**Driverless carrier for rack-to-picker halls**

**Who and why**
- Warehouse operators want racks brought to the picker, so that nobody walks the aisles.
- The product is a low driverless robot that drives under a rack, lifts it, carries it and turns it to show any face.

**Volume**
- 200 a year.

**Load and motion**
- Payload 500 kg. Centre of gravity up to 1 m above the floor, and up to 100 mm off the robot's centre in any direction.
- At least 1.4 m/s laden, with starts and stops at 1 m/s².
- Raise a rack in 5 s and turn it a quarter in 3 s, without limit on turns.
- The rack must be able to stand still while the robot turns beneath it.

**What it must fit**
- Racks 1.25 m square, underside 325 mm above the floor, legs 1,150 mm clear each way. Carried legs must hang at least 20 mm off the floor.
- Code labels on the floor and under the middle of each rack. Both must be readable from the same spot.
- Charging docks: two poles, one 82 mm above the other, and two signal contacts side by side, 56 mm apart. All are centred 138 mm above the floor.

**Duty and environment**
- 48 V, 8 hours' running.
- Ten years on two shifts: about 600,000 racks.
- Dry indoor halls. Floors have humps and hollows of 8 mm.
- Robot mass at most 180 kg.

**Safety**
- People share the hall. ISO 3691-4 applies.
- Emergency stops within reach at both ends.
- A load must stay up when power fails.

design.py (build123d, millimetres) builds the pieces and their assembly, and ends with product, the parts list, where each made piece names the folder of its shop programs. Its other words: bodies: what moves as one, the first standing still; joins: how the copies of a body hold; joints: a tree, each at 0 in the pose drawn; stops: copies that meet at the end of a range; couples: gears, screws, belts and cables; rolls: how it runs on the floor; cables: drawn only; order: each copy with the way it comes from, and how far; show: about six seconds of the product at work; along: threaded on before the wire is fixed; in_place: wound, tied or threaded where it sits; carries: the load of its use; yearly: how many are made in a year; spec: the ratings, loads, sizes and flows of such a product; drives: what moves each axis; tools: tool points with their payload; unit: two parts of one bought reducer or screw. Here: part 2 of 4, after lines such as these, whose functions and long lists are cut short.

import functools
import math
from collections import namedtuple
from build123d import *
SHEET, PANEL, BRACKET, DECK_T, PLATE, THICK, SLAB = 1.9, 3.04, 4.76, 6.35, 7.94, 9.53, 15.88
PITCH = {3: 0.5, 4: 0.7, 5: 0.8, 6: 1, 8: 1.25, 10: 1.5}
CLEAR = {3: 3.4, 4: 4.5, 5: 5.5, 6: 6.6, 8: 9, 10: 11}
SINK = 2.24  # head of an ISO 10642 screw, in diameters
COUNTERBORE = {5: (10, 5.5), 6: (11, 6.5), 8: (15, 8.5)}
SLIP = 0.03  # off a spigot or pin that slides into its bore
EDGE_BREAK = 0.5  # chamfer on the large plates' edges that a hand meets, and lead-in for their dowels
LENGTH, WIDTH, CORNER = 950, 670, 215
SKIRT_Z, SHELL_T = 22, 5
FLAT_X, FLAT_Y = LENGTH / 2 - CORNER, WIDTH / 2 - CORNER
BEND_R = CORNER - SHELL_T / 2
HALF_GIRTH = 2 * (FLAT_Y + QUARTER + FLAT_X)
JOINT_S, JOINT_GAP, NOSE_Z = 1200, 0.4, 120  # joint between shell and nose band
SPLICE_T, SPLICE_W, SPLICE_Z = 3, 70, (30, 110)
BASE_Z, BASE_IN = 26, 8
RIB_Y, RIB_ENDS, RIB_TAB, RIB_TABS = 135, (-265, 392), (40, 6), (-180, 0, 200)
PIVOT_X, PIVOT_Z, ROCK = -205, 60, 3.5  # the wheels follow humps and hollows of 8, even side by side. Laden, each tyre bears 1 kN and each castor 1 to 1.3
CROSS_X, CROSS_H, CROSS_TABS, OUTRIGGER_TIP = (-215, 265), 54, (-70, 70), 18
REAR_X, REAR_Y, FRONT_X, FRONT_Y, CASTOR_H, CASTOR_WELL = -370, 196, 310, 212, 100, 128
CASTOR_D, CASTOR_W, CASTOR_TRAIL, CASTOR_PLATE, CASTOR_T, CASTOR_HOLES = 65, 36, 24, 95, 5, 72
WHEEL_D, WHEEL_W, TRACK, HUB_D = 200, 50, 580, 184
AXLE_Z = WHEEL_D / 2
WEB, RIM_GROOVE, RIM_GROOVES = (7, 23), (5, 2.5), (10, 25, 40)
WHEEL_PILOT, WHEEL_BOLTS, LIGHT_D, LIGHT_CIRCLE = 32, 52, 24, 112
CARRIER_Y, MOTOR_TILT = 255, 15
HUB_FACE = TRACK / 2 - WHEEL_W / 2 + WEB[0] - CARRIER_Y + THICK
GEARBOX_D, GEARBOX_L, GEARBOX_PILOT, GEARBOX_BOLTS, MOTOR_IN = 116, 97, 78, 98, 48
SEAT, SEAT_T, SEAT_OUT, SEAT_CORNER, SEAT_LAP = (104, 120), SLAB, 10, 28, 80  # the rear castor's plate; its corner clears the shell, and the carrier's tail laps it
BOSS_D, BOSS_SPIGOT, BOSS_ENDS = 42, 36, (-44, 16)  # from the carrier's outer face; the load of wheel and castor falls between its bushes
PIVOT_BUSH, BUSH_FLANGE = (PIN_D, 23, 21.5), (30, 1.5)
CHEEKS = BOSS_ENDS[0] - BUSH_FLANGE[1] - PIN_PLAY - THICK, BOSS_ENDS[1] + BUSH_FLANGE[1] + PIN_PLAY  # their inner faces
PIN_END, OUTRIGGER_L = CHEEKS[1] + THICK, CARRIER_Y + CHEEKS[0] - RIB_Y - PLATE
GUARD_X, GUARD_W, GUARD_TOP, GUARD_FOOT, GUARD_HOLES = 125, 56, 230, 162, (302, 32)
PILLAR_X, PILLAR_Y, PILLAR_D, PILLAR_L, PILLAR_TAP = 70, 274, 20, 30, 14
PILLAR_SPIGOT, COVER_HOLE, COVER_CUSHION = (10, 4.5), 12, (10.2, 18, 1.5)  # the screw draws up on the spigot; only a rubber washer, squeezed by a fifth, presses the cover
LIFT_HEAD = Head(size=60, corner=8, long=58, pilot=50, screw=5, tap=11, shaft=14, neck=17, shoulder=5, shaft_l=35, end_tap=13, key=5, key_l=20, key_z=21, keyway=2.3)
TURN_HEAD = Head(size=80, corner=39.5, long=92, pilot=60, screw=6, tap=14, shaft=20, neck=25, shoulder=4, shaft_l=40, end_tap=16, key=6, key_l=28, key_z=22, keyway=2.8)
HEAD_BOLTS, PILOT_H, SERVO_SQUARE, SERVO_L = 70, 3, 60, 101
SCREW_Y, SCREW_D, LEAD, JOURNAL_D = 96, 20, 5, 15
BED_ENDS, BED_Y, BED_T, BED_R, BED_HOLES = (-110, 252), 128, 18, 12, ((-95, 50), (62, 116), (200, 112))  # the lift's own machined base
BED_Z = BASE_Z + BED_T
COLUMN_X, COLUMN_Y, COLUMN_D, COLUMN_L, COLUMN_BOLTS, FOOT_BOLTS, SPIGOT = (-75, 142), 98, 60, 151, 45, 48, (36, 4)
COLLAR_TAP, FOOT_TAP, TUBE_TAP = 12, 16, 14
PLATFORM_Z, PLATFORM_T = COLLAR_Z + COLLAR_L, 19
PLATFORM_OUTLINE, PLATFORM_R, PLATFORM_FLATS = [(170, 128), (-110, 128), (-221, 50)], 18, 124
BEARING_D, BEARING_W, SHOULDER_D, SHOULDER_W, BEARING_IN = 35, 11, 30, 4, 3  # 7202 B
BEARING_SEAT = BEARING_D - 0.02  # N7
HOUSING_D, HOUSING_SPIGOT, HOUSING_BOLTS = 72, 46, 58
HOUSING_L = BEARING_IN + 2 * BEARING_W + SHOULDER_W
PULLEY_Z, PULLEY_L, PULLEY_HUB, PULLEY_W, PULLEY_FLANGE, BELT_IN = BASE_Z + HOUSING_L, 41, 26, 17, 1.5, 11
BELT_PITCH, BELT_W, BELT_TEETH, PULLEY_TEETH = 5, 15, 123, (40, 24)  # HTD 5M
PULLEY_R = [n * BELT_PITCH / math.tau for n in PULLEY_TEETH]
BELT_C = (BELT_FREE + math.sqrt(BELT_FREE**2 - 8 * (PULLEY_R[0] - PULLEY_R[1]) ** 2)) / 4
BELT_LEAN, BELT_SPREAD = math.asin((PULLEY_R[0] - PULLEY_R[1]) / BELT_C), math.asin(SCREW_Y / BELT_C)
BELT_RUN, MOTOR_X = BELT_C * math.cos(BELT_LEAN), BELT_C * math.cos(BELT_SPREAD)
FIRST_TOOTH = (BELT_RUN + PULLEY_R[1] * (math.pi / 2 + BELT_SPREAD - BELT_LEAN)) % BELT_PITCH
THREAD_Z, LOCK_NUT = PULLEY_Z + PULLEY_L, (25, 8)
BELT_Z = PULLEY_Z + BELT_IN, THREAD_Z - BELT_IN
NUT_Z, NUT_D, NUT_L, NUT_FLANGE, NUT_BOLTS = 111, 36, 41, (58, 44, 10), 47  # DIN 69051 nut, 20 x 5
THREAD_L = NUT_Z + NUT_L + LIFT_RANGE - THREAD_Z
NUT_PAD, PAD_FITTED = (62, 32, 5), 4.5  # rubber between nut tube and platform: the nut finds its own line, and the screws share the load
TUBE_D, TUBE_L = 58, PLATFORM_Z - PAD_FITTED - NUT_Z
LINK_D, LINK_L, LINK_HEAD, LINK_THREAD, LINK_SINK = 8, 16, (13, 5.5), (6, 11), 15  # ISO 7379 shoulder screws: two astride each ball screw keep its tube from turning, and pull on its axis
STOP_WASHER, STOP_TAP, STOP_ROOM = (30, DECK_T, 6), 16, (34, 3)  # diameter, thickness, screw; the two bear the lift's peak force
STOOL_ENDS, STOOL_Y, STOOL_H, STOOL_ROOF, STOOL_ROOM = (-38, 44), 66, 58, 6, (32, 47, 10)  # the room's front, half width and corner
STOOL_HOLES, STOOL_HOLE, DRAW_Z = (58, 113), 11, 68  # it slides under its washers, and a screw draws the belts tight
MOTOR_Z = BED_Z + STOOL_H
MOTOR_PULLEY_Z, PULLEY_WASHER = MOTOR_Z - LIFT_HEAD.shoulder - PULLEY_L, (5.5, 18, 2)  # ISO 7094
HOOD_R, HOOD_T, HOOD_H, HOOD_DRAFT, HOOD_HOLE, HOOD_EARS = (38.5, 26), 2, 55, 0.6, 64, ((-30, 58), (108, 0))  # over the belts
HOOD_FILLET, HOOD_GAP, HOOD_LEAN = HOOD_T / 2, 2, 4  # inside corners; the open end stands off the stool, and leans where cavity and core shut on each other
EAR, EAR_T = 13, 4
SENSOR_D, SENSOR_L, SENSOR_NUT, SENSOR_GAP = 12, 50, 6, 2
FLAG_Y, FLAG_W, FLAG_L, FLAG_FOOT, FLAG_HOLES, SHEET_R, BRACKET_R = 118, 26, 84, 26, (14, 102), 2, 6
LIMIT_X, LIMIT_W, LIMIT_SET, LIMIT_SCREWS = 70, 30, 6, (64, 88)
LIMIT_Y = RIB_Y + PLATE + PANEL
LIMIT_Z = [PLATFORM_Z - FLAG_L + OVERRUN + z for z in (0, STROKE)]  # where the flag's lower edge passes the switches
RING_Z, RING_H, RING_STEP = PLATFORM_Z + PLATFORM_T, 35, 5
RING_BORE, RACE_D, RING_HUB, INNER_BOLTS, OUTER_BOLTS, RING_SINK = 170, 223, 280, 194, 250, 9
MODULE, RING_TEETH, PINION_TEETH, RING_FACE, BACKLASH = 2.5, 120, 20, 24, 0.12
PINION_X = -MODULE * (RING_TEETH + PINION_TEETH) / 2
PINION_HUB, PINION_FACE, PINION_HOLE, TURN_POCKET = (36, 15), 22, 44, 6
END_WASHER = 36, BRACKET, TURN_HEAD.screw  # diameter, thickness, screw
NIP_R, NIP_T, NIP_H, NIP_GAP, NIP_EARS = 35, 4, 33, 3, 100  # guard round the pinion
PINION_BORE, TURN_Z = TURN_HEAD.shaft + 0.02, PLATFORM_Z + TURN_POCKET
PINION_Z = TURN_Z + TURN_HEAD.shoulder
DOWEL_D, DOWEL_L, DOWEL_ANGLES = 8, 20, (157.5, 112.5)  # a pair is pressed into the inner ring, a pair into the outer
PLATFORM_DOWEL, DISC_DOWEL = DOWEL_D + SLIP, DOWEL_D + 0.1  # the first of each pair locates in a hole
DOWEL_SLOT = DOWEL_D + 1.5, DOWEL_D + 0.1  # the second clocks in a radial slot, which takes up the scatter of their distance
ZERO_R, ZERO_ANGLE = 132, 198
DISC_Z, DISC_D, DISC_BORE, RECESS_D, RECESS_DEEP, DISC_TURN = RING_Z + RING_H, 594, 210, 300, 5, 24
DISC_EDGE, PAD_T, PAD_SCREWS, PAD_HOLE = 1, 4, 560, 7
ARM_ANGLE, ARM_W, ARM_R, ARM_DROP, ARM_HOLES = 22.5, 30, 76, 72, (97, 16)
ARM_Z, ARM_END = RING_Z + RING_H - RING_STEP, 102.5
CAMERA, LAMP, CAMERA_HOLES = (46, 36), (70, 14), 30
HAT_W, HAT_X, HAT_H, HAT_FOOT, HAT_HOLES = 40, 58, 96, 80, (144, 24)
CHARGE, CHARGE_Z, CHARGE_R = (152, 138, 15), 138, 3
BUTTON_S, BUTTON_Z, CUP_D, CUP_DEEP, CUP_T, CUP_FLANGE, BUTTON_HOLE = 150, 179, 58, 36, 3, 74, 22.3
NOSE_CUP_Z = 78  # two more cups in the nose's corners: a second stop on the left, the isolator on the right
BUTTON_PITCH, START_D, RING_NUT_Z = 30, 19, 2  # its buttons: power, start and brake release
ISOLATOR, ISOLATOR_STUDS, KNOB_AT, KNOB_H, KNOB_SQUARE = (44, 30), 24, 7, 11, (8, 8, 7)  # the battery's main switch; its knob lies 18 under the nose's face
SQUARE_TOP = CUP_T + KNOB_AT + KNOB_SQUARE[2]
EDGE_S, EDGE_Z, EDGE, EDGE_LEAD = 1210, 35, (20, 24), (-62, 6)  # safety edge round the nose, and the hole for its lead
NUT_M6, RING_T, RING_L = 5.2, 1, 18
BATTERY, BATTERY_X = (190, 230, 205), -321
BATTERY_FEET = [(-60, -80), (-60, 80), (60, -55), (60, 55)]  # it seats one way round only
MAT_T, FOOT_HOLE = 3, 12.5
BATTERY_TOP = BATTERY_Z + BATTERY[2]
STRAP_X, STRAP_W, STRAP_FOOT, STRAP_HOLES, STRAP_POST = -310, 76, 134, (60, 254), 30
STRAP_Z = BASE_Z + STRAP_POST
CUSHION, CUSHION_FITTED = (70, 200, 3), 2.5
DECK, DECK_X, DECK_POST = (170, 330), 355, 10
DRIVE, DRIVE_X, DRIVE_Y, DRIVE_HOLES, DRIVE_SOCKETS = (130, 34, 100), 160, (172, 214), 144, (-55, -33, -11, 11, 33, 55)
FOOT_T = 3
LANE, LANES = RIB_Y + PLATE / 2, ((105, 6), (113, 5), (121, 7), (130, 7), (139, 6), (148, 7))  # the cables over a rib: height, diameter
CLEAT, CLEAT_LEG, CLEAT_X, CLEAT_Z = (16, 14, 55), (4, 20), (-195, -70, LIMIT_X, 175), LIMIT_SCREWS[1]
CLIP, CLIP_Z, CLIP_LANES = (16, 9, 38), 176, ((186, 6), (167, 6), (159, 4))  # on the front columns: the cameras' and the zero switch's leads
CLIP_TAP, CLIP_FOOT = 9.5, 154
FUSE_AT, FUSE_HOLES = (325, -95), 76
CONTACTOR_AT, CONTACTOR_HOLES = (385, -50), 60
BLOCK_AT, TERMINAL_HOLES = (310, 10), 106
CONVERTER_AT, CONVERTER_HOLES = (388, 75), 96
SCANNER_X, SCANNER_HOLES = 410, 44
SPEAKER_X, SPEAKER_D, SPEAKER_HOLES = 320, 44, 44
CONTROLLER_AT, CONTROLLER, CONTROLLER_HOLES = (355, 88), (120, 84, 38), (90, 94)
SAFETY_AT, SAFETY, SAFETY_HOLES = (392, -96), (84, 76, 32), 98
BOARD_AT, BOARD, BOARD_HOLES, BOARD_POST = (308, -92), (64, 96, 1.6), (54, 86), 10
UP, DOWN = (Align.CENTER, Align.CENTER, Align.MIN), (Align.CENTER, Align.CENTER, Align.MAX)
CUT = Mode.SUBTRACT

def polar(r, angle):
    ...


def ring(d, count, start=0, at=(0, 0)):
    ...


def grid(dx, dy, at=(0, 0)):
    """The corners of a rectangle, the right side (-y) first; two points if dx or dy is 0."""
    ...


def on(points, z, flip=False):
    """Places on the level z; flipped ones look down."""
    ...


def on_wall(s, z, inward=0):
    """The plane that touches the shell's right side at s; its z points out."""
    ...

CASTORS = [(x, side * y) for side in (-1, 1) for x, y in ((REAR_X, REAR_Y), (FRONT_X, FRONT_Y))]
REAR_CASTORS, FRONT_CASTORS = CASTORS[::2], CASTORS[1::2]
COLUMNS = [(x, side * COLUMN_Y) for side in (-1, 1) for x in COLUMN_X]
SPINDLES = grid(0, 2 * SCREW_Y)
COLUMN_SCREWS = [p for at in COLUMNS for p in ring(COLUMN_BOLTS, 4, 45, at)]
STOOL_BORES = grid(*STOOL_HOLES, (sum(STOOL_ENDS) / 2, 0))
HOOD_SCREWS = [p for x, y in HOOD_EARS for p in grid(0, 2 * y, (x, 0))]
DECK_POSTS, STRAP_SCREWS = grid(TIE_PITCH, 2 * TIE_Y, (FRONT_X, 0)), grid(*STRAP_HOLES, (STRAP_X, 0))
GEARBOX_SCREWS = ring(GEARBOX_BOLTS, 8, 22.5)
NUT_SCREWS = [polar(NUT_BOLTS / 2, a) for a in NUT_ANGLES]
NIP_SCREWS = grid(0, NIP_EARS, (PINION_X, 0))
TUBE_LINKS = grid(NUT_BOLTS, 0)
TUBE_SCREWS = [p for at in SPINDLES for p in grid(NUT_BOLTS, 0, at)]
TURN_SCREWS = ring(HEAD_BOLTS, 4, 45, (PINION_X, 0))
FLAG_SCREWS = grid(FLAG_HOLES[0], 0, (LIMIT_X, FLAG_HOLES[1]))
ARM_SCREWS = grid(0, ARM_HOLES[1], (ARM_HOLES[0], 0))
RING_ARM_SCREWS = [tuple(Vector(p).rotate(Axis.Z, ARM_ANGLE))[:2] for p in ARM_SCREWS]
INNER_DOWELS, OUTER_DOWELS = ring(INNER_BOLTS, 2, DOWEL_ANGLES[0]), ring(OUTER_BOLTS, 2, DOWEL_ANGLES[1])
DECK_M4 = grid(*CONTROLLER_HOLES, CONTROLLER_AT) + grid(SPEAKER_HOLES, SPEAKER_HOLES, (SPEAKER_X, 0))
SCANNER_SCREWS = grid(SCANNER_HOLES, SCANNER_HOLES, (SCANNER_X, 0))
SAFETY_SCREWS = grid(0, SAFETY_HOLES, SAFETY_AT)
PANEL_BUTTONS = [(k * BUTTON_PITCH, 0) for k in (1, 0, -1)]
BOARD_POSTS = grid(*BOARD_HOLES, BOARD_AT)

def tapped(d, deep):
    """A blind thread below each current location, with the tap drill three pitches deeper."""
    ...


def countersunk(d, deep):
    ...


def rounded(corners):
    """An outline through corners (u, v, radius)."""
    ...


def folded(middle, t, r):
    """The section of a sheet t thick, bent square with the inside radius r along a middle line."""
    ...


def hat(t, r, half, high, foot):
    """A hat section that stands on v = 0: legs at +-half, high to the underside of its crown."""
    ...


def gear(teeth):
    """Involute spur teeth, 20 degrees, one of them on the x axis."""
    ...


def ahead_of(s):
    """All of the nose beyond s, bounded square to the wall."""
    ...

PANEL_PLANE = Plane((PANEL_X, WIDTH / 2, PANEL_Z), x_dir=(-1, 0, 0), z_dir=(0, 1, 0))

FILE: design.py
def make_bearing_housing():
    with BuildPart() as housing:
        Cylinder((HOUSING_SPIGOT - SLIP) / 2, BED_T, align=UP)
        with Locations((0, 0, BED_T)):
            Cylinder(HOUSING_D / 2, HOUSING_L - BED_T, align=UP)
        Cylinder(BEARING_SEAT / 2, BEARING_IN + BEARING_W, align=UP, mode=CUT)
        with Locations((0, 0, HOUSING_L)):
            Cylinder(BEARING_SEAT / 2, BEARING_W, align=DOWN, mode=CUT)
        chamfer(housing.edges().group_by(Axis.Z)[0] + housing.edges().group_by(Axis.Z)[-1], 0.5)
        Hole(SHOULDER_D / 2)
        with Locations(*on(ring(HOUSING_BOLTS, 4, 45), HOUSING_L)):
            CounterBoreHole(CLEAR[5] / 2, COUNTERBORE[5][0] / 2, COUNTERBORE[5][1], HOUSING_L)
    return housing.part


def make_nut_tube():
    with BuildPart() as tube:
        Cylinder(TUBE_D / 2, TUBE_L, align=UP)
        Hole(NUT_D / 2)
        chamfer(tube.edges().filter_by(GeomType.CIRCLE), 0.5)
        with Locations(*on(NUT_SCREWS, 0, True), *on(TUBE_LINKS, TUBE_L)):
            tapped(6, TUBE_TAP)
    return tube.part


def make_nut_pad():  # bonded on the tube
    with BuildPart() as pad:
        Cylinder(NUT_PAD[0] / 2, NUT_PAD[2], align=UP)
        Hole(NUT_PAD[1] / 2)
        with Locations(*TUBE_LINKS):
            Hole(CLEAR[LINK_D] / 2)
    return pad.part


def sunk_washer(d, thick, screw):
    with BuildPart() as washer:
        Cylinder(d / 2, thick, align=UP)
        with Locations((0, 0, thick)):
            countersunk(screw, thick)
    return washer.part


def make_stop_washer():
    return sunk_washer(*STOP_WASHER)


def stool_outline():
    return rounded([(x, y, 4) for x, y in ((STOOL_ENDS[0], -STOOL_Y), (STOOL_ENDS[1], -STOOL_Y), (STOOL_ENDS[1], STOOL_Y), (STOOL_ENDS[0], STOOL_Y))])


def stool_room():
    """Open toward the screws."""
    (front, half, r), rear = STOOL_ROOM, STOOL_ENDS[0] - 12
    return rounded([(rear, -half, r), (front, -half, r), (front, half, r), (rear, half, r)])


def make_motor_stool():
    with BuildPart() as stool:
        extrude(stool_outline(), amount=STOOL_H, dir=(0, 0, 1))
        extrude(stool_room(), amount=STOOL_H - STOOL_ROOF, dir=(0, 0, 1), mode=CUT)
        for points, d in (([(0, 0)], LIFT_HEAD.pilot), (ring(HEAD_BOLTS, 4, 45), CLEAR[5]), (STOOL_BORES, STOOL_HOLE)):
            with Locations(*points):
                Hole(d / 2)
        with Locations(Location((STOOL_ENDS[1], 0, DRAW_Z - BED_Z), (0, 90, 0))):
            Cylinder(3, STOOL_ENDS[1] - STOOL_ROOM[0], align=DOWN, mode=CUT)  # M6
    return stool.part


def open_ended(at, r, end):
    """A half round about (at, 0) that runs on to x = end."""
    with BuildSketch() as outline, Locations((at, 0)):
        Circle(r)
        Rectangle(end - at, 2 * r, align=(Align.MIN, Align.CENTER))
    return outline.sketch


def hood_arms(inward, high):
    """Round both belts, so far in from the hood's outside."""
    lean = math.degrees(math.asin((HOOD_R[0] - HOOD_R[1]) / BELT_C))
    sides = [Vector(polar(HOOD_R[k] - inward, side * (90 - lean))) + (k * BELT_C, 0) for k, side in ((0, -1), (1, -1), (1, 1), (0, 1))]
    with BuildPart() as arms:
        with BuildSketch(Plane(Location(SPINDLES[0], math.degrees(BELT_SPREAD)))):
            with BuildLine():
                Polyline(*sides)
                ThreePointArc(sides[-1], (inward - HOOD_R[0], 0), sides[0])
            make_face()
        extrude(amount=high, dir=(0, 0, 1), taper=HOOD_DRAFT)
        split(bisect_by=Plane.XZ)
        mirror(about=Plane.XZ)
        fillet(arms.edges().filter_by_position(Axis.Y, -1, 1).sort_by(Axis.X)[0], HOOD_FILLET + inward)  # where the arms meet
        fillet(arms.edges().group_by(Axis.Z)[-1].filter_by_position(Axis.X, -HOOD_R[0], MOTOR_X), HOOD_FILLET + HOOD_T - inward)
    return arms.part


def hood_body():
    (ear_x, ear_y), (web_x, _) = HOOD_EARS
    arms = hood_arms(0, HOOD_H)
    with BuildPart() as body:
        add(arms)
        split(bisect_by=Plane((MOTOR_X + STOOL_ENDS[0] - HOOD_GAP, 0, 0), z_dir=(1, 0, math.tan(math.radians(HOOD_LEAN)))), keep=Keep.BOTTOM)
        with BuildSketch():
            for side in (-1, 1):
                SlotCenterPoint((ear_x / 2, side * (SCREW_Y + ear_y) / 2), (ear_x, side * ear_y), EAR)
            with Locations((web_x, 0)):
                Rectangle(EAR + 4, 2 * HOOD_R[1])
        extrude(amount=EAR_T, dir=(0, 0, 1), taper=HOOD_DRAFT)
        ears = body.faces().filter_by(Plane.XY).group_by(Axis.Z)[1]
        fillet([e for e in ears.edges() if arms.distance_to(e @ 0.5) < 0.01], HOOD_FILLET)  # their roots
    return body.part


def make_belt_hood():
    with BuildPart() as hood:
        add(hood_body())
        add(hood_arms(HOOD_T, HOOD_H - HOOD_T), mode=CUT)
        for points, d in ((SPINDLES, HOOD_HOLE), (HOOD_SCREWS, CLEAR[5])):
            with Locations(*points):
                Hole(d / 2)
    return hood.part


def platform_outline():
    return rounded([(x, y, PLATFORM_R) for x, y in PLATFORM_OUTLINE + [(x, -y) for x, y in PLATFORM_OUTLINE[::-1]]])


def platform_opening():
    with BuildSketch() as opening:
        Circle(RING_BORE / 2)
        Rectangle(2 * RING_BORE, PLATFORM_FLATS, mode=Mode.INTERSECT)
        fillet(opening.vertices().filter_by(lambda v: abs(v.Y) > 1), PLATFORM_R)
    return opening.sketch


# screws' places, hole, counterbore and its depth; the clearance lets collars and nut tubes find their places
PLATFORM_BORES = [(COLUMN_SCREWS, CLEAR[8], *COUNTERBORE[8]), (TUBE_SCREWS, CLEAR[LINK_D], LINK_SINK, PLATFORM_T + PAD_FITTED - LINK_L)]
PLATFORM_POCKETS = [([(PINION_X, 0)], TURN_HEAD.size + 2, TURN_POCKET), ([(PINION_X, 0)], TURN_HEAD.pilot, TURN_POCKET + PILOT_H + 0.5), (SPINDLES, *STOP_ROOM)]
PLATFORM_THREADS = {8: ring(INNER_BOLTS, 8), 5: NIP_SCREWS, 4: FLAG_SCREWS}


def dowel_seats(dowels, d):
    """A hole of the diameter d for the first dowel, and a radial slot for the second."""
    hole, (x, y) = dowels
    with BuildSketch() as seats:
        with Locations(hole):
            Circle(d / 2)
        with Locations((x, y)):
            SlotOverall(*DOWEL_SLOT, rotation=math.degrees(math.atan2(y, x)))
    return seats.sketch


def make_platform():
    with BuildPart() as platform:
        extrude(platform_outline() - platform_opening(), amount=PLATFORM_T, dir=(0, 0, 1))
        chamfer(platform.edges().group_by(Axis.Z)[0], EDGE_BREAK)
        extrude(dowel_seats(INNER_DOWELS, PLATFORM_DOWEL), amount=PLATFORM_T, dir=(0, 0, 1), mode=CUT)
        chamfer(platform.edges().group_by(Axis.Z)[-1], EDGE_BREAK)
        for points, d, deep in PLATFORM_POCKETS:
            with Locations(*points):
                Cylinder(d / 2, deep, align=UP, mode=CUT)
        for d, points in ((PINION_HOLE, [(PINION_X, 0)]), (SENSOR_D, [polar(ZERO_R, ZERO_ANGLE)]), *PLATFORM_THREADS.items()):
            with Locations(*points):
                Hole(d / 2)
        for points, hole, d, deep in PLATFORM_BORES:
            with Locations(*on(points, PLATFORM_T)):
                CounterBoreHole(hole / 2, d / 2, deep, PLATFORM_T)
        with Locations(*on(TURN_SCREWS, PLATFORM_T)):
            countersunk(TURN_HEAD.screw, PLATFORM_T)
    return platform.part


def make_limit_bracket():
    low, high = LIMIT_SCREWS[0] - 12, LIMIT_Z[1] + 15
    with BuildPart() as bracket:
        with BuildSketch():
            with Locations((0, (low + high) / 2)):
                RectangleRounded(LIMIT_W, high - low, 4)
            with Locations(*[(0, z) for z in LIMIT_SCREWS]):
                Circle(CLEAR[5] / 2, mode=CUT)
            with Locations(*[(0, z) for z in LIMIT_Z]):  # the switches are set in slots
                SlotCenterToCenter(LIMIT_SET, SENSOR_D + 0.5, rotation=90, mode=CUT)
        extrude(amount=PANEL)
    return bracket.part


FLAG_SECTION = [(-FLAG_FOOT, -SHEET / 2), (-SHEET / 2, -SHEET / 2), (-SHEET / 2, -FLAG_L)], SHEET, SHEET_R


def make_limit_flag():
    with BuildPart() as flag:
        with BuildSketch(Plane.YZ):
            add(folded(*FLAG_SECTION))
        extrude(amount=FLAG_W / 2, both=True)
        with Locations(*grid(FLAG_HOLES[0], 0, (0, FLAG_HOLES[1] - FLAG_Y))):
            Hole(CLEAR[4] / 2)
    return flag.part


# ---------------------------------------------------------------- turntable


def make_pinion():
    with BuildPart() as pinion:
        with BuildSketch(Plane.XY.offset(PINION_HUB[1])):
            add(gear(PINION_TEETH))
        extrude(amount=PINION_FACE)
        Cylinder(PINION_HUB[0] / 2, PINION_HUB[1], align=UP)
        Hole(PINION_BORE / 2)
        chamfer(pinion.edges().group_by(Axis.Z)[0], 0.5)
        Box(TURN_HEAD.shaft / 2 + TURN_HEAD.keyway, TURN_HEAD.key, 100, align=(Align.MIN, Align.CENTER, Align.CENTER), mode=CUT)  # DIN 6885 keyway
    return pinion.part


def make_end_washer():
    return sunk_washer(*END_WASHER)


def make_pinion_guard():  # it closes both nips of the gears
    with BuildPart() as guard:
        extrude(open_ended(PINION_X, NIP_R, PINION_X + NIP_R), amount=NIP_H)
        with BuildSketch(), Locations((PINION_X, 0)):
            SlotCenterToCenter(NIP_EARS, EAR, rotation=90)
        extrude(amount=EAR_T)
        extrude(open_ended(PINION_X, NIP_R - NIP_T, PINION_X + NIP_R), amount=NIP_H, mode=CUT)
        Hole(MODULE * (RING_TEETH + 2) / 2 + NIP_GAP)
        with Locations(*NIP_SCREWS):
            Hole(CLEAR[5] / 2)
    return guard.part


def make_disc():
    with BuildPart() as disc:
        Cylinder(DISC_D / 2, SLAB, align=UP)
        with Locations((0, 0, SLAB)):
            Cylinder(RECESS_D / 2, RECESS_DEEP, align=DOWN, mode=CUT)
        chamfer(disc.edges().group_by(Axis.Z)[-1], DISC_EDGE)
        Hole(DISC_BORE / 2)
        chamfer(disc.edges(Select.LAST).group_by(Axis.Z)[-1], EDGE_BREAK)
        extrude(dowel_seats(OUTER_DOWELS, DISC_DOWEL), amount=SLAB, dir=(0, 0, 1), mode=CUT)
        chamfer(disc.edges().group_by(Axis.Z)[0], EDGE_BREAK)
        with Locations(*on(ring(OUTER_BOLTS, 8), SLAB - RECESS_DEEP)):
            countersunk(8, SLAB)
        with Locations(*ring(PAD_SCREWS, 6)):
            Hole(2)
    return disc.part


def make_pad():
    with BuildPart() as pad:
        with BuildSketch():
            Circle(DISC_D / 2 - DISC_EDGE)
            Circle(RECESS_D / 2 + DISC_EDGE, mode=CUT)
            with Locations(*ring(PAD_SCREWS, 6)):
                Circle(PAD_HOLE / 2, mode=CUT)
        extrude(amount=PAD_T)
    return pad.part


ARM_SECTION = [(ARM_END, BRACKET / 2), (ARM_R, BRACKET / 2), (ARM_R, -ARM_DROP - BRACKET / 2), (-CAMERA[0] / 2, -ARM_DROP - BRACKET / 2)], BRACKET, BRACKET_R


def make_camera_arm():
    with BuildPart() as arm:
        with BuildSketch(Plane.XZ):
            add(folded(*ARM_SECTION))
        extrude(amount=ARM_W / 2, both=True)
        with Locations(*ARM_SCREWS, *grid(CAMERA_HOLES, 0)):
            Hole(CLEAR[4] / 2)
    return arm.part


# ---------------------------------------------------------------- mounts for the electrics


HAT_SECTION = hat(SHEET, SHEET_R, HAT_X, HAT_H, HAT_FOOT)


def make_camera_bridge():
    with BuildPart() as bridge:
        with BuildSketch(Plane.XZ):
            add(folded(*HAT_SECTION))
        extrude(amount=HAT_W / 2, both=True)
        with Locations(*grid(*HAT_HOLES), *grid(CAMERA_HOLES, 0)):
            Hole(CLEAR[4] / 2)
    return bridge.part


STRAP_SECTION = hat(SHEET, SHEET_R, BATTERY[1] / 2 + SHEET, BATTERY_TOP + CUSHION_FITTED - STRAP_Z, STRAP_FOOT)


def make_battery_strap():
    with BuildPart() as strap:
        with BuildSketch(Plane.YZ):
            add(folded(*STRAP_SECTION))
        extrude(amount=STRAP_W / 2, both=True)
        with Locations(*grid(*STRAP_HOLES)):
            Hole(CLEAR[5] / 2)
    return strap.part


def make_battery_mat():
    with BuildPart() as mat:
        with BuildSketch():
            RectangleRounded(*BATTERY[:2], 5)
            with Locations(*BATTERY_FEET):
                Circle(FOOT_HOLE / 2, mode=CUT)
        extrude(amount=MAT_T)
    return mat.part


def make_cushion():  # squeezed between strap and battery
    with BuildPart() as cushion:
        with BuildSketch():
            RectangleRounded(*CUSHION[:2], 5)
        extrude(amount=CUSHION[2])
    return cushion.part


def make_cable_cleat():  # it sits on a rib, with its leg outside; the cables snap in from the inner side
    outside = -PLATE / 2 - CLEAT_LEG[0]
    with BuildPart() as cleat:
        with Locations((0, outside)):
            Box(*CLEAT, align=(Align.CENTER, Align.MIN, Align.MIN))
            Box(CLEAT[0], *CLEAT_LEG, align=(Align.CENTER, Align.MIN, Align.MAX))
        with BuildSketch(Plane.YZ):
            for z, d in LANES:
                with Locations((0, z - CASTOR_H)):
                    Circle(d / 2 + 0.1)
                    Rectangle(CLEAT[1], d - 1, align=(Align.MIN, Align.CENTER))
        extrude(amount=CLEAT[0], both=True, mode=CUT)
        with Locations(Location((0, 0, CLEAT_Z - CASTOR_H), (90, 0, 0))):
            Hole(CLEAR[5] / 2)
    return cleat.part


def make_column_clip():  # about the column's axis
    with BuildPart() as clip:
        with BuildSketch(Plane.XY.offset(CLIP_FOOT)):
            Rectangle(CLIP[0], COLUMN_D / 2 + CLIP[1], align=(Align.CENTER, Align.MAX))
            Circle(COLUMN_D / 2, mode=CUT)
        extrude(amount=CLIP[2])
        with BuildSketch(Plane.YZ):
            for z, d in CLIP_LANES:
                with Locations((-COLUMN_D / 2, z)):
                    SlotCenterToCenter(d, d)
        extrude(amount=CLIP[0], both=True, mode=CUT)
        with Locations(Location((0, -COLUMN_D / 2, CLIP_Z), (90, 0, 0))):
            Hole(CLEAR[5] / 2)
    return clip.part


DECK_THREADS = {5: SAFETY_SCREWS, 4: DECK_M4, 3: BOARD_POSTS}


def make_deck():
    with BuildPart() as deck:
        with BuildSketch():
            with Locations((DECK_X, 0)):
                RectangleRounded(*DECK, 8)
            for points, d in ((DECK_POSTS, CLEAR[5]), (SCANNER_SCREWS, CLEAR[4]), ([(SPEAKER_X, 0)], SPEAKER_D), *((p, d) for d, p in DECK_THREADS.items())):
                with Locations(*points):
                    Circle(d / 2, mode=CUT)
        extrude(amount=-DECK_T)
    return deck.part


def make_stop_board():
    with BuildPart() as board:
        with BuildSketch():
            RectangleRounded(*BOARD[:2], 3)
            with Locations(*grid(*BOARD_HOLES)):
                Circle(1.6, mode=CUT)
        extrude(amount=BOARD[2])
    return board.part


# ---------------------------------------------------------------- bought units


def make_castor_plate():
    with BuildPart() as plate:
        with BuildSketch():
            RectangleRounded(CASTOR_PLATE, CASTOR_PLATE, 10)
            with Locations(*grid(CASTOR_HOLES, CASTOR_HOLES)):
                Circle(CLEAR[8] / 2, mode=CUT)
        extrude(amount=-CASTOR_T)
        for r, deep in ((38, 17), (8, 28)):  # upper race, king pin
            Cylinder(r, deep, align=DOWN)
        with Locations((0, 0, -25.1)):
            Cylinder(13, 3, align=DOWN)
    return plate.part


def make_castor_fork():
    axle = CASTOR_D / 2 - CASTOR_H
    with BuildPart() as fork:
        with BuildSketch(Plane.XZ):
            add(rounded([(-29, -24, 0), (-CASTOR_TRAIL - 13, axle - 12, 9), (-CASTOR_TRAIL + 9, axle - 12, 9), (29, -24, 0)]))
        extrude(amount=CASTOR_W / 2 + 5, both=True)
        Box(CASTOR_WELL, CASTOR_W + 1, 2 * CASTOR_H, mode=CUT)
        with Locations((0, 0, -17.05)):  # lower race
            Cylinder(38, 8, align=DOWN)
        Cylinder(8.05, 30, align=DOWN, mode=CUT)
        with Locations(Location((-CASTOR_TRAIL, 0, axle), (90, 0, 0))):
            Cylinder(6, CASTOR_W + 18)
    return fork.part


def make_castor_wheel():
    with BuildPart() as wheel:
        Cylinder(CASTOR_D / 2, CASTOR_W)
        fillet(wheel.edges().filter_by(GeomType.CIRCLE), 4)
        Hole(6.05)
    return wheel.part


def make_wheel_gearmotor(hand):
    """z is the axle and points out of the mounting face; the motor lies toward hand * x, tilted up, with its plugs on top."""
    way = Vector(*polar(1, 90 - hand * (90 - MOTOR_TILT)))
    along = Plane((0, 0, -MOTOR_IN), x_dir=(0, 0, hand), z_dir=way)
    with BuildPart() as case:
        Cylinder(GEARBOX_D / 2, GEARBOX_L, align=DOWN)
        chamfer(case.edges().group_by(Axis.Z)[0], 6)
        Cylinder(GEARBOX_PILOT / 2 - 0.02, 8, align=UP)
        chamfer(case.edges().group_by(Axis.Z)[-1], 1)
        for start, end, side, r in ((30, 96, 76, 36), (96, 110, 84, 10), (110, 205, 80, 12), (205, 245, 78, 14), (245, 275, 74, 20)):  # planetary stage, adapter, motor, brake, encoder
            with BuildSketch(along.offset(start)):
                RectangleRounded(side, side, r)
            extrude(amount=end - start)
        up = math.copysign(1, along.y_dir.Y)
        with Locations(*[along.location * Pos(side * hand, up * 44, at) for side, at in WHEEL_PLUGS]):
            Box(18, 22, 28)
        with Locations((0, 0, 8)):
            Cylinder(22.55, 70, align=DOWN, mode=CUT)
        with Locations(*GEARBOX_SCREWS):
            tapped(8, 19)
    return case.part


WHEEL_PLUGS = ((16, 186), (-16, 256))  # power and brake, encoder: outward from the motor's axis, along it


def make_wheel_flange():
    with BuildPart() as flange:
        with Locations((0, 0, HUB_FACE)):
            Cylinder(WHEEL_PILOT / 2 - 0.02, 8, align=UP)
            chamfer(flange.edges().group_by(Axis.Z)[-1], 1)
            Cylinder(35, HUB_FACE - 8.1, align=DOWN)
            Cylinder(22.5, HUB_FACE + 60, align=DOWN)
        with Locations(*on(ring(WHEEL_BOLTS, 6), HUB_FACE)):
            Cylinder(4, 17, align=DOWN, mode=CUT)
    return flange.part


def make_gearmotor(head):
    """200 W servo with brake and encoder on a planetary gearhead; the shaft points up from the flange."""
    n, square = head.long, SERVO_SQUARE
    stages = [(0, 14, head.size, head.corner), (14, n - 14, head.size - 2, head.size / 2 - 2), (n - 14, n + 52, square, 8), (n + 52, n + 82, square - 2, 10), (n + 82, n + SERVO_L, square - 4, 14)]
    with BuildPart() as case:
        Cylinder(head.pilot / 2 - 0.02, PILOT_H, align=UP)
        chamfer(case.edges().group_by(Axis.Z)[-1], 0.5)
        for start, end, side, r in stages:
            with BuildSketch(Plane.XY.offset(-start)):
                RectangleRounded(side, side, r)
            extrude(amount=start - end)
        with Locations(*[(0, -square / 2 - 4, -n - z) for z in SERVO_PLUGS]):
            Box(24, 20, 16)
        with Locations((0, 0, PILOT_H)):
            Cylinder(head.neck / 2 + 0.05, 30, align=DOWN, mode=CUT)
        with Locations(*ring(HEAD_BOLTS, 4, 45)):
            Cylinder(head.screw / 2, head.tap, align=DOWN, mode=CUT)
    return case.part


SERVO_PLUGS = (40, 90)  # power and brake, encoder


def key_seat(d, head):
    """How far the floor of a gearhead's size of key lies from the axis of a shaft."""
    return d / 2 + head.keyway - head.key - 0.3


def make_gearmotor_shaft(head):
    with BuildPart() as shaft:
        Cylinder(head.shaft / 2, head.shaft_l, align=UP)
        chamfer(shaft.edges().group_by(Axis.Z)[-1], 0.5)
        with Locations((0, 0, head.shoulder)):
            Cylinder(head.neck / 2, head.shoulder + 26.9, align=DOWN)
        with BuildSketch(Plane.YZ.offset(key_seat(head.shaft, head))), Locations((0, head.key_z)):
            SlotOverall(head.key_l, head.key, rotation=90)
        extrude(amount=head.key, mode=CUT)
        with Locations((0, 0, head.shaft_l)):
            Cylinder(head.screw / 2, head.end_tap, align=DOWN, mode=CUT)
    return shaft.part


def make_key(head):  # DIN 6885 A
    with BuildPart() as key:
        with BuildSketch():
            SlotOverall(head.key_l, head.key)
        extrude(amount=head.key)
        chamfer(key.edges().group_by(Axis.Z)[0] + key.edges().group_by(Axis.Z)[-1], 0.3)
    return key.part


JOURNAL_L = THREAD_Z - BASE_Z - BEARING_IN + LOCK_NUT[1] + 1


def make_ball_screw():  # its key is the same size as the lift motor's
    with BuildPart() as screw:
        Cylinder(SCREW_D / 2, THREAD_L, align=UP)  # the ball thread is drawn at its major diameter
        Cylinder(JOURNAL_D / 2, JOURNAL_L, align=DOWN)
        chamfer(screw.edges().group_by(Axis.Z)[0] + screw.edges().group_by(Axis.Z)[-1], 0.5)
        with BuildSketch(Plane.YZ.offset(key_seat(JOURNAL_D, LIFT_HEAD))), Locations((0, -PULLEY_L / 2)):
            SlotOverall(LIFT_HEAD.key_l, LIFT_HEAD.key, rotation=90)
        extrude(amount=LIFT_HEAD.key, mode=CUT)
        with Locations((0, 0, THREAD_L)):
            Cylinder(STOP_WASHER[2] / 2, STOP_TAP, align=DOWN, mode=CUT)
    return screw.part


def make_ball_nut():
    with BuildPart() as nut:
        Cylinder(NUT_FLANGE[0] / 2, NUT_FLANGE[2], align=DOWN)
        Box(*NUT_FLANGE, align=DOWN, mode=Mode.INTERSECT)
        with Locations(*NUT_SCREWS):
            Hole(CLEAR[6] / 2)
        Cylinder(NUT_D / 2 - 0.02, NUT_L, align=UP)
        chamfer(nut.edges().group_by(Axis.Z)[-1], 0.8)
        Hole(SCREW_D / 2 + 0.05)
    return nut.part


def make_lock_nut():  # KMK 2, M15 x 1, with a locking insert
    with BuildPart() as nut:
        Cylinder(LOCK_NUT[0] / 2, LOCK_NUT[1], align=DOWN)
        chamfer(nut.edges().group_by(Axis.Z)[-1], 2)
        Hole(JOURNAL_D / 2)
        with PolarLocations(LOCK_NUT[0] / 2, 4):
            Box(4, 4, 3 * LOCK_NUT[1], mode=CUT)
    return nut.part


RACE_R, BEARING_BALL = (JOURNAL_D + BEARING_D) / 4, 3


def make_bearing_inner():
    with BuildPart() as inner:
        Cylinder(RACE_R - 1.4, BEARING_W)
        Hole(JOURNAL_D / 2)
        chamfer(inner.edges().filter_by(GeomType.CIRCLE), 0.5)
        with PolarLocations(RACE_R, 10):
            Sphere(BEARING_BALL - 0.05, rotation=(0, 0, 180))
    return inner.part


def make_bearing_outer():
    with BuildPart() as outer:
        Cylinder(BEARING_D / 2, BEARING_W)
        chamfer(outer.edges().filter_by(GeomType.CIRCLE), 0.6)
        Hole(RACE_R + 1.4)
        Torus(RACE_R, BEARING_BALL, mode=CUT)
    return outer.part


def make_pulley(teeth, bore, belts, sink=0):
    """belts: the height of each belt's middle."""
    outer = teeth * BELT_PITCH / math.tau - 0.57
    with BuildPart() as pulley:
        Cylinder(PULLEY_HUB / 2, PULLEY_L, align=UP)
        for z in belts:
            with BuildSketch(Plane.XY.offset(z)):
                Circle(outer)
                with PolarLocations(outer, teeth):
                    SlotOverall(4.3, 3.2, mode=CUT)
            extrude(amount=PULLEY_W / 2, both=True)
            with Locations(*[(0, 0, z + side * (PULLEY_W + PULLEY_FLANGE) / 2) for side in (-1, 1)]):
                Cylinder(outer + 3.7, PULLEY_FLANGE)
        Hole(bore / 2 + 0.01)
        Box(bore / 2 + LIFT_HEAD.keyway, LIFT_HEAD.key, 3 * PULLEY_L, align=(Align.MIN, Align.CENTER, Align.CENTER), mode=CUT)
        if sink:
            Cylinder(PULLEY_WASHER[1] / 2 + 1, sink, align=UP, mode=CUT)
    return pulley.part


def on_belt(s, h):
    """The point s along the belt, clockwise from the top of the screw's pulley, and h outside its pitch line."""
    a, (r1, r2) = BELT_LEAN, PULLEY_R
    wrap = r2 * (math.pi - 2 * a)
    if s < BELT_RUN:
        return (r1 + h) * math.sin(a) + s * math.cos(a), (r1 + h) * math.cos(a) - s * math.sin(a)
    if (s := s - BELT_RUN) < wrap:
        return BELT_C + (r2 + h) * math.sin(a + s / r2), (r2 + h) * math.cos(a + s / r2)
    if (s := s - wrap) < BELT_RUN:
        return BELT_C + (r2 + h) * math.sin(a) - s * math.cos(a), -(r2 + h) * math.cos(a) - s * math.sin(a)
    return polar(r1 + h, math.degrees(a - math.pi / 2 - (s - BELT_RUN) / r1))


def make_belt():
    back = 1.2
    tooth = [(-1.5, -0.6), (-1.2, -1.9), (0, -2.5), (1.2, -1.9), (1.5, -0.6)]
    with BuildPart() as belt:
        with BuildSketch():
            with BuildLine():
                top = Line(on_belt(0, back), on_belt(BELT_RUN, back))
                low = mirror(top, Plane.XZ)
                ThreePointArc(top @ 1, (BELT_C + PULLEY_R[1] + back, 0), low @ 1)
                ThreePointArc(top @ 0, (-PULLEY_R[0] - back, 0), low @ 0)
            make_face()
            Polygon(*[on_belt(k * BELT_PITCH + FIRST_TOOTH + u, h) for k in range(BELT_TEETH) for u, h in tooth][::-1], align=None, mode=CUT)
        extrude(amount=BELT_W / 2, both=True)
    return belt.part


def make_bush(bore, outer, long, flange=None):  # wrapped PTFE bush, as pressed in
    with BuildPart() as bush:
        Cylinder(outer / 2, long, align=UP)
        if flange:
            Cylinder(flange[0] / 2, flange[1], align=UP)
        Hole(bore / 2 + 0.03)
        chamfer(bush.edges().group_by(Axis.Z)[0] + bush.edges().group_by(Axis.Z)[-1], 0.4)
    return bush.part


BALL_Z, BALL_D = RING_H / 2, 12


def make_inner_ring():
    top = RING_H - RING_STEP
    with BuildPart() as inner:
        Cylinder(RACE_D / 2 - 1, top, align=UP)
        Hole(RING_BORE / 2)
        chamfer(inner.edges().filter_by(GeomType.CIRCLE), 0.5)
        with Locations(*on(ring(INNER_BOLTS, 8), top)):
            CounterBoreHole(CLEAR[8] / 2, 7, RING_SINK, top)
        with Locations(*INNER_DOWELS):
            Cylinder(DOWEL_D / 2, DOWEL_L / 2, align=UP, mode=CUT)
        with Locations(*on(RING_ARM_SCREWS, top)):
            Cylinder(2, 9, align=DOWN, mode=CUT)
        with Locations((0, 0, BALL_Z)), PolarLocations(RACE_D / 2, 32, 5):
            Sphere(BALL_D / 2 - 0.05, rotation=(0, 0, 180))
    return inner.part


def make_outer_ring():
    with BuildPart() as outer:
        with BuildSketch(Plane.XY.offset(RING_STEP)):
            add(gear(RING_TEETH))
        extrude(amount=RING_FACE)
        with Locations((0, 0, RING_H)):
            Cylinder(RING_HUB / 2, RING_H - RING_STEP - RING_FACE, align=DOWN)
        Hole(RACE_D / 2 + 1)
        with Locations((0, 0, BALL_Z)):
            Torus(RACE_D / 2, BALL_D / 2, mode=CUT)
        for points, d, deep in ((ring(OUTER_BOLTS, 8), 8, 18), (OUTER_DOWELS, DOWEL_D, DOWEL_L / 2)):
            with Locations(*on(points, RING_H)):
                Cylinder(d / 2, deep, align=DOWN, mode=CUT)
        with Locations((*polar(ZERO_R, ZERO_ANGLE - DISC_TURN), RING_STEP)):  # zero mark
            Cylinder(7, 6, align=UP, mode=CUT)
    return outer.part


def make_sensor():  # inductive, M12 x 1; its face is z = 0
    with BuildPart() as sensor:
        Cylinder(SENSOR_D / 2, SENSOR_L, align=DOWN)
        chamfer(sensor.edges().filter_by(GeomType.CIRCLE), 0.7)
    return sensor.part


def make_camera():  # code reader with ring lamp; it looks along z, its plug along y
    with BuildPart() as camera:
        with BuildSketch():
            RectangleRounded(CAMERA[0], CAMERA[0], 5)
        extrude(amount=CAMERA[1])
        with Locations((0, 0, CAMERA[1])):
            Cylinder(LAMP[0] / 2, LAMP[1], align=UP)
        with Locations((0, 0, CAMERA[1] + LAMP[1])):
            Cone(12, 22, 9, align=DOWN, mode=CUT)
            Cylinder(9, 12, align=DOWN)  # lens
        with Locations(Location((0, CAMERA[0] / 2, CAMERA[1] / 2), (-90, 0, 0))):
            Cylinder(6, 8, align=UP)
        with Locations(*grid(CAMERA_HOLES, 0)):
            Cylinder(2, 9, align=UP, mode=CUT)
    return camera.part


SCANNER_PLUG = 13  # field outputs and field choice to the right, Ethernet to the left


def make_scanner():
    with BuildPart() as scanner:
        with BuildSketch():
            RectangleRounded(60, 60, 6)
        extrude(amount=44)
        with Locations((0, 0, 44)):
            Cone(24, 29, 32, align=UP)  # optics hood
        with Locations((0, 0, 76)):
            Cylinder(29, 8, align=UP)
        with Locations(*[Location((-30, y, 36), (0, -90, 0)) for y in (-SCANNER_PLUG, SCANNER_PLUG)]):
            Cylinder(6, 8, align=UP)
        with Locations(*grid(SCANNER_HOLES, SCANNER_HOLES)):
            Cylinder(2, 8, align=UP, mode=CUT)
    return scanner.part

def make_battery():
    long, wide, high = BATTERY
    with BuildPart() as battery:
        Box(*BATTERY, align=UP)
        fillet(battery.edges().filter_by(Axis.Z) + battery.edges().group_by(Axis.Z)[-1], 4)
        with Locations(*BATTERY_FEET):
            Cylinder(6, 9, align=DOWN)
        with BuildSketch(Plane.YZ.offset(-62)), Locations((0, high)):  # handle
            RectangleRounded(120, 52, 12)
            RectangleRounded(100, 36, 5, mode=CUT)
        extrude(amount=12)
        with Locations(*[(x, y, high) for x, y in BATTERY_PLUGS]):
            Box(26, 40, 16, align=UP)
    return battery.part


BATTERY_PLUGS = ((76, -60), (-78, 85), (76, -10))  # power, charge, CAN


def foot(holes, wide):
    """The flange by which a unit is screwed down, with two M5."""
    with BuildSketch() as flange:
        RectangleRounded(holes + 14, wide, 3)
        with Locations(*grid(holes, 0)):
            Circle(CLEAR[5] / 2, mode=CUT)
    return flange.sketch


def make_servo_drive():
    with BuildPart() as drive:
        extrude(foot(DRIVE_HOLES, DRIVE[1]), amount=FOOT_T)
        Box(*DRIVE, align=UP)
        with Locations((0, DRIVE[1] / 2, DRIVE[2] / 2)), GridLocations(12, 0, 10, 1):  # cooling fins
            Box(7, 12, DRIVE[2] - 16, mode=CUT)
        with Locations(*[(x, 0, DRIVE[2]) for x in DRIVE_SOCKETS]):
            Box(18, 22, 8, align=UP)
    return drive.part


def make_fuse_holder():
    with BuildPart() as fuse:
        extrude(foot(FUSE_HOLES, 28), amount=FOOT_T)
        Box(60, 28, 26, align=UP)
        with Locations(*on(grid(40, 0), 26)):
            Cylinder(5, 10, align=UP)
        with Locations((0, 0, 26)):
            Box(20, 14, 9, align=UP)
    return fuse.part


def make_contactor():
    with BuildPart() as contactor:
        extrude(foot(CONTACTOR_HOLES, 46), amount=FOOT_T)
        Cylinder(23, 50, align=UP)
        chamfer(contactor.edges().group_by(Axis.Z)[-1], 2)
        with Locations(*on(grid(0, 24), 50)):
            Cylinder(5, 12, align=UP)
    return contactor.part


def make_terminal_block():
    with BuildPart() as block:
        extrude(foot(TERMINAL_HOLES, 34), amount=FOOT_T)
        Box(92, 34, 20, align=UP)
        with Locations(*on([(x, 0) for x in (-36, -18, 36)], 20)):
            Box(14, 24, 4, align=UP)
        with Locations((9, 0, 20)), GridLocations(8, 0, 4, 1):  # blade fuses
            Box(5, 19, 12, align=UP)
    return block.part


def make_converter():
    with BuildPart() as converter:
        extrude(foot(CONVERTER_HOLES, 60), amount=FOOT_T)
        Box(82, 60, 32, align=UP)
        with Locations((0, 0, 32)), GridLocations(9, 0, 8, 1):
            Box(5, 60, 12, mode=CUT)
    return converter.part


def make_controller():
    with BuildPart() as controller:
        with BuildSketch():
            RectangleRounded(CONTROLLER_HOLES[0] + 14, CONTROLLER_HOLES[1] + 10, 3)
            with Locations(*grid(*CONTROLLER_HOLES)):
                Circle(CLEAR[4] / 2, mode=CUT)
        extrude(amount=FOOT_T)
        Box(*CONTROLLER, align=UP)
        with Locations((10, 0, CONTROLLER[2])), GridLocations(0, 9, 1, 8):
            Box(CONTROLLER[0], 5, 10, mode=CUT)
        with Locations(*[(-CONTROLLER[0] / 2, y, SOCKET_H) for y in REAR_SOCKETS], *[(x, -CONTROLLER[1] / 2, SOCKET_H) for x in SIDE_SOCKETS]):
            Box(10, 10, 14)
        with Locations((-CONTROLLER[0] / 2 + 5, -32, CONTROLLER[2])):  # wireless aerial
            Cylinder(4, 55, align=UP)
    return controller.part


REAR_SOCKETS, SIDE_SOCKETS, SOCKET_H = (-21, -3, 15, 33), (-35, -20, -5), 20


SAFETY_TOP, SAFETY_FRONT, SAFETY_ROW = (-32, -16, 0, 16, 32), (-22, -8, 6, 20, 34), 16  # its plugs


def make_safety_controller():
    with BuildPart() as unit:
        extrude(foot(SAFETY_HOLES, SAFETY[1]), amount=FOOT_T)
        Box(*SAFETY, align=UP)
        with Locations(*[(x, SAFETY_ROW, SAFETY[2]) for x in SAFETY_TOP]):
            Box(14, 12, 8, align=UP)
        with Locations(*[(x, -SAFETY[1] / 2, SOCKET_H) for x in SAFETY_FRONT]):
            Box(12, 10, 14)
    return unit.part


def make_safety_edge():  # bonded round the nose
    out, high = EDGE
    with BuildPart() as edge:
        with BuildSketch(Plane.XY.offset(EDGE_Z)):
            RectangleRounded(LENGTH + 2 * out, WIDTH + 2 * out, CORNER + out)
        extrude(amount=high / 2, both=True)
        fillet(edge.edges().group_by(Axis.Z)[0] + edge.edges().group_by(Axis.Z)[-1], 9)
        with BuildSketch():
            RectangleRounded(LENGTH, WIDTH, CORNER)
        extrude(amount=NOSE_Z, mode=CUT)
        add(ahead_of(EDGE_S), mode=Mode.INTERSECT)
    return edge.part


def make_isolator():  # it lies behind its cup, with its two studs one over the other
    with BuildPart() as isolator:
        Cylinder(ISOLATOR[0] / 2, ISOLATOR[1], align=DOWN)
        chamfer(isolator.edges().group_by(Axis.Z)[0], 2)
        Cylinder(11, CUP_T + KNOB_AT, align=UP)
        with Locations((0, 0, SQUARE_TOP)):
            Box(*KNOB_SQUARE, align=DOWN)
            tapped(3, 10)
        with Locations(*on(grid(0, ISOLATOR_STUDS), -ISOLATOR[1])):
            Cylinder(5, 10, align=DOWN)
    return isolator.part


def make_isolator_knob():
    with BuildPart() as knob:
        Cylinder(15, 4, align=UP)
        with BuildSketch():
            SlotOverall(46, 13)
        extrude(amount=KNOB_H)
        fillet(knob.edges().group_by(Axis.Z)[-1], 2)
        Box(*KNOB_SQUARE, align=UP, mode=CUT)
        with Locations((0, 0, KNOB_H)):
            countersunk(3, KNOB_H)
    return knob.part


def make_speaker():
    with BuildPart() as speaker:
        with BuildSketch():
            RectangleRounded(SPEAKER_HOLES + 10, SPEAKER_HOLES + 10, 5)
            with Locations(*grid(SPEAKER_HOLES, SPEAKER_HOLES)):
                Circle(CLEAR[4] / 2, mode=CUT)
        extrude(amount=FOOT_T)
        Cone(25, 15, 14, align=UP)
        Cylinder(14, 24, align=UP)
        Cone(21, 7, 9, align=UP, mode=CUT)
    return speaker.part


def make_stop_body():  # 22 mm emergency stop, IEC 60947-5-5
    with BuildPart() as body:
        Cylinder(23, 22, align=UP)  # black collar behind the head
        fillet(body.edges().group_by(Axis.Z)[-1], 1.2)
        Cylinder(11, 13, align=DOWN)
        with Locations((0, 0, 22)):
            Cylinder(9.17, 12, mode=CUT)
    return body.part


def make_stop_head():
    with BuildPart() as head:
        with Locations((0, 0, 28)):
            Cylinder(20, 11, align=UP)
        fillet(head.edges().group_by(Axis.Z)[-1], 2.5)
        fillet(head.edges().group_by(Axis.Z)[0], 1.5)
        with Locations((0, 0, 21.2)):
            Cylinder(9.02, 10, align=UP)
    return head.part


def make_ring_nut(d):
    with BuildPart() as nut:
        with Locations((0, 0, -RING_NUT_Z)):
            Cylinder(d / 2 + 3.5, 6, align=DOWN)
        with PolarLocations(d / 2 + 3.5, 12):
            Hole(1.45, 10)
        Hole(d / 2, 10)
    return nut.part


def make_stop_contacts():
    with BuildPart() as contacts:
        with Locations((0, 0, -13)):
            Box(29.5, 29.5, 6, align=DOWN)
        fillet(contacts.edges().filter_by(Axis.Z), 2)
        with Locations(*on(grid(10, 0), -19)):
            Box(9.7, 38, 28, align=DOWN)
        with Locations(*on(grid(10, 38), -39)):  # wire entries
            Box(4.5, 12, 4.5, mode=CUT)
        with Locations(*on(grid(10, 28), -47)):  # terminal screws
            Cylinder(3.25, 6, mode=CUT)
        with Locations(*on(grid(10, 28), -46)):
            Cylinder(2.75, 2.4, align=UP)
            Box(5.5, 1, 1.6, mode=CUT)
    return contacts.part


def make_panel_button():
    with BuildPart() as button:
        Cylinder(11, 2, align=UP)
        chamfer(button.edges().group_by(Axis.Z)[-1], 1)
        Cylinder(7, 3, align=UP)
        Cylinder(START_D / 2, 28, align=DOWN)
    return button.part


# ---------------------------------------------------------------- fasteners

CAP_HEAD = {4: (7, 3), 5: (8.5, 4), 6: (10, 5), 8: (13, 6)}  # diameter, key
FLAT_KEY = {3: 2, 4: 2.5, 5: 3, 6: 4, 8: 5, 10: 6}
BUTTON_HEAD = {3: 5.7, 4: 7.6, 5: 9.5, 6: 10.5}


@functools.cache
def make_screw(standard, d, long):
    with BuildPart() as screw:
        Cylinder(d / 2, long, align=DOWN)
        chamfer(screw.edges().group_by(Axis.Z)[0], min(0.12 * d, 0.6))
        top, key = 0, FLAT_KEY[d]
        if standard == "ISO4762":
            top, key = d, CAP_HEAD[d][1]
            Cylinder(CAP_HEAD[d][0] / 2, top, align=UP)
            chamfer(screw.edges().group_by(Axis.Z)[-1], d / 12)
        elif standard == "ISO7380":
            top = 0.55 * d
            Cylinder(BUTTON_HEAD[d] / 2, top, align=UP)
            fillet(screw.edges().group_by(Axis.Z)[-1], 0.46 * d)
        else:
            Cone(d / 2, SINK * d / 2, (SINK - 1) * d / 2, align=DOWN)
        with BuildSketch(Plane.XY.offset(top)):
            RegularPolygon(key / 2, 6, major_radius=False)
        extrude(amount=-0.45 * d, mode=CUT)
    return screw.part


def make_nut(d, across, thick):
    with BuildPart() as nut:
        with BuildSketch():
            RegularPolygon(across / 2, 6, major_radius=False)
            Circle(d / 2, mode=CUT)
        extrude(amount=thick)
    return nut.part


def make_standoff(d, across, long, stud, deep):
    undercut = 1.5 * PITCH[d]
    with BuildPart() as standoff:
        Cylinder(0.59 * across, long, align=UP)
        chamfer(standoff.edges().filter_by(GeomType.CIRCLE), 0.08 * across)
        with BuildSketch():
            RegularPolygon(across / 2, 6, major_radius=False, rotation=30)
        extrude(amount=long, mode=Mode.INTERSECT)
        with Locations((0, 0, long)):
            Cylinder(d / 2, deep, align=DOWN, mode=CUT)
        Cylinder(d / 2 - 0.65 * PITCH[d], undercut, align=DOWN)
        with Locations((0, 0, -undercut)):
            Cylinder(d / 2, stud - undercut, align=DOWN)
        chamfer(standoff.edges().group_by(Axis.Z)[0], 0.6 * PITCH[d])
    return standoff.part


def make_washer(bore, outer, thick, roll=0):
    with BuildPart() as washer:
        Cylinder(outer / 2, thick, align=UP)
        if roll:
            fillet(washer.edges().sort_by(Axis.Z)[-1], roll)
        Hole(bore / 2)
    return washer.part


def make_ring_terminal():
    with BuildPart() as terminal:
        with BuildSketch():
            Circle(6)
            Rectangle(RING_L - 6, 4.8, align=(Align.MIN, Align.CENTER))
            Circle(3.2, mode=CUT)
        extrude(amount=RING_T)
        with BuildSketch(Plane.YZ.offset(RING_L)), Locations((0, 2.8)):
            Circle(2.8)
        extrude(amount=-7)
    return terminal.part


def make_shoulder_screw():  # the shoulder's face is z = 0
    (d, long), neck = LINK_THREAD, 2.6
    with BuildPart() as screw:
        Cylinder(LINK_D / 2 - 0.01, LINK_L, align=UP)
        Cylinder(2.3, neck, align=DOWN)
        with Locations((0, 0, -neck)):
            Cylinder(d / 2, long - neck, align=DOWN)
        with Locations((0, 0, LINK_L)):
            Cylinder(LINK_HEAD[0] / 2, LINK_HEAD[1], align=UP)
        chamfer(screw.edges().group_by(Axis.Z)[0] + screw.edges().group_by(Axis.Z)[-1], 0.5)
        with BuildSketch(Plane.XY.offset(LINK_L + LINK_HEAD[1])):
            RegularPolygon(2, 6, major_radius=False)
        extrude(amount=-3.3, mode=CUT)
    return screw.part


def make_dowel():
    with BuildPart() as dowel:
        Cylinder(DOWEL_D / 2, DOWEL_L, align=UP)
        chamfer(dowel.edges().filter_by(GeomType.CIRCLE), 0.8)
    return dowel.part


# ---------------------------------------------------------------- where each copy stands

HERE = Location()
SIDES = [Rot(0, 0, a) * Pos(0, -CARRIER_Y, AXLE_Z) * Rot(90, 0, 0) for a in (0, 180)]  # right, left: z along the axle, out of the carrier
WHEELS = [side * Pos(0, 0, TRACK / 2 - WHEEL_W / 2 - CARRIER_Y) for side in SIDES]
GEARBOXES = [side * Pos(0, 0, -THICK) for side in SIDES]
PIVOTS = [Pos(PIVOT_X, 0) * Rot(0, 0, a) * Pos(0, -CARRIER_Y, PIVOT_Z) * Rot(90, 0, 0) for a in (0, 180)]  # z along the pin, out of the carrier
SCREW_TURN = 90 + math.degrees(BELT_SPREAD - BELT_LEAN - FIRST_TOOTH / PULLEY_R[0])  # the pulleys' grooves meet the belts' teeth
LIFTS = [Location((x, y, 0), (0, 0, 180 * (y > 0))) for x, y in SPINDLES]
SHAFTS = [Location((x, y, 0), (0, 0, math.copysign(1, -y) * SCREW_TURN)) for x, y in SPINDLES]
TRACKS = [Pos(*SPINDLES[0], BELT_Z[0]), Location((*SPINDLES[1], BELT_Z[1]), (180, 0, 0))]  # the left belt and pulley are the right ones turned over
MOTOR = Pos(MOTOR_X, 0)
LIFT_SHAFT = MOTOR * Location((0, 0, MOTOR_Z), (180, 0, 0))
TURN_SHAFT = Location((PINION_X, 0, TURN_Z), (0, 0, 180 / PINION_TEETH))
BEARINGS = [Pos(0, 0, z) for z in (BASE_Z + BEARING_IN + BEARING_W / 2, PULLEY_Z - BEARING_W / 2)]
TABLE = Rot(0, 0, DISC_TURN)
ARM = Location((0, 0, ARM_Z), (0, 0, ARM_ANGLE))
TAIL = on_wall(0, CHARGE_Z).location
CUPS = [on_wall(BUTTON_S, BUTTON_Z).location, Rot(0, 0, 180) * on_wall(BUTTON_S, NOSE_CUP_Z).location, on_wall(HALF_GIRTH - BUTTON_S, NOSE_CUP_Z).location]  # tail right, nose left, nose right
STOPS = [cup * Location((0, 0, -CUP_DEEP), (0, 0, a)) for cup, a in zip(CUPS, (0, -90))]  # the nose's lead leaves sideways
BUTTON_PANEL = PANEL_PLANE.offset(-SHELL_T).location
POWER, START, RELEASE = (BUTTON_PANEL * Pos(x, y) for x, y in PANEL_BUTTONS)
MAIN_SWITCH = CUPS[2] * Pos(0, 0, -CUP_DEEP)
LIMIT = Location((LIMIT_X, LIMIT_Y, 0), (90, 0, 0))
ZERO = Pos(*polar(ZERO_R, ZERO_ANGLE))
JOINT_ANGLE = math.degrees((HALF_GIRTH - FLAT_Y - JOINT_S) / BEND_R)
SPLICE_ANGLE = math.degrees(SPLICE_W / BEND_R)
PILLAR_TOP = GUARD_TOP + PILLAR_L + PILLAR_SPIGOT[1]
SCREW_TOP, PINION_END = THREAD_Z + THREAD_L, Pos(PINION_X, 0, PINION_Z + PINION_HUB[1] + PINION_FACE)


def within(frames, places):
    return [frame * place for frame in frames for place in places]


def turned(points, z):
    """Places on the level z; those on the right side are turned half round."""
    return [Location((x, y, z), (0, 0, 180 * (y < 0))) for x, y in points]


CLIPS = turned(COLUMNS[1::2], 0)
CLEATS = on([(x, -LANE) for x in CLEAT_X], CASTOR_H) + [Location((CLEAT_X[-1], LANE, CASTOR_H), (0, 0, 180))]
PLACES = {
    "Base plate": [Pos(0, 0, BASE_Z)],
    "Rib": [Location((0, y, BASE_Z), (90, 0, 0)) for y in (-RIB_Y, RIB_Y + PLATE)],
    "Cross rib": [Plane.YZ.offset(x - PLATE / 2).location * Pos(0, BASE_Z) for x in CROSS_X],
    "Outrigger": [Pos(PIVOT_X, side * (RIB_Y + PLATE), BASE_Z) * Rot(0, 0, 90 * side) * Rot(90, 0, 0) for side in (-1, 1)],
    "Pivot cheek": within(PIVOTS, [Pos(0, 0, z) for z in CHEEKS]),
    "Castor bridge": turned(FRONT_CASTORS, CASTOR_H),
    "Castor seat": on(REAR_CASTORS[:1], CASTOR_H + SEAT_T, True) + on(REAR_CASTORS[1:], CASTOR_H),  # the right one is the left one turned over
    "Castor plate": on(CASTORS, CASTOR_H),
    "Castor fork": on(CASTORS, CASTOR_H),
    "Castor wheel": [Location((x - CASTOR_TRAIL, y, CASTOR_D / 2), (90, 0, 0)) for x, y in CASTORS],
    "Dust guard": turned(grid(0, TRACK), BASE_Z),
    "Carrier": [Location((0, y, AXLE_Z), (90, 0, 0)) for y in (-CARRIER_Y, CARRIER_Y - THICK)],
    "Pivot boss": PIVOTS,
    "Pivot bush": within(PIVOTS, [Pos(0, 0, BOSS_ENDS[0] - BUSH_FLANGE[1]), Location((0, 0, BOSS_ENDS[1] + BUSH_FLANGE[1]), (180, 0, 0))]),
    "Pivot pin": within(PIVOTS, [Pos(0, 0, PIN_END)]),
    "Pin keeper": within(PIVOTS, [Pos(0, 0, PIN_END)]),
    "Right gearmotor": GEARBOXES[:1],
    "Left gearmotor": GEARBOXES[1:],
    "Right output flange": GEARBOXES[:1],
    "Left output flange": GEARBOXES[1:],
    "Wheel hub": WHEELS,
    "Tyre": WHEELS,
    "Wheel washer": within(WHEELS, on(ring(WHEEL_BOLTS, 6), WEB[1])),
    "Lift base": [Pos(0, 0, BED_Z)],
    "Guide column": turned(COLUMNS, BED_Z),
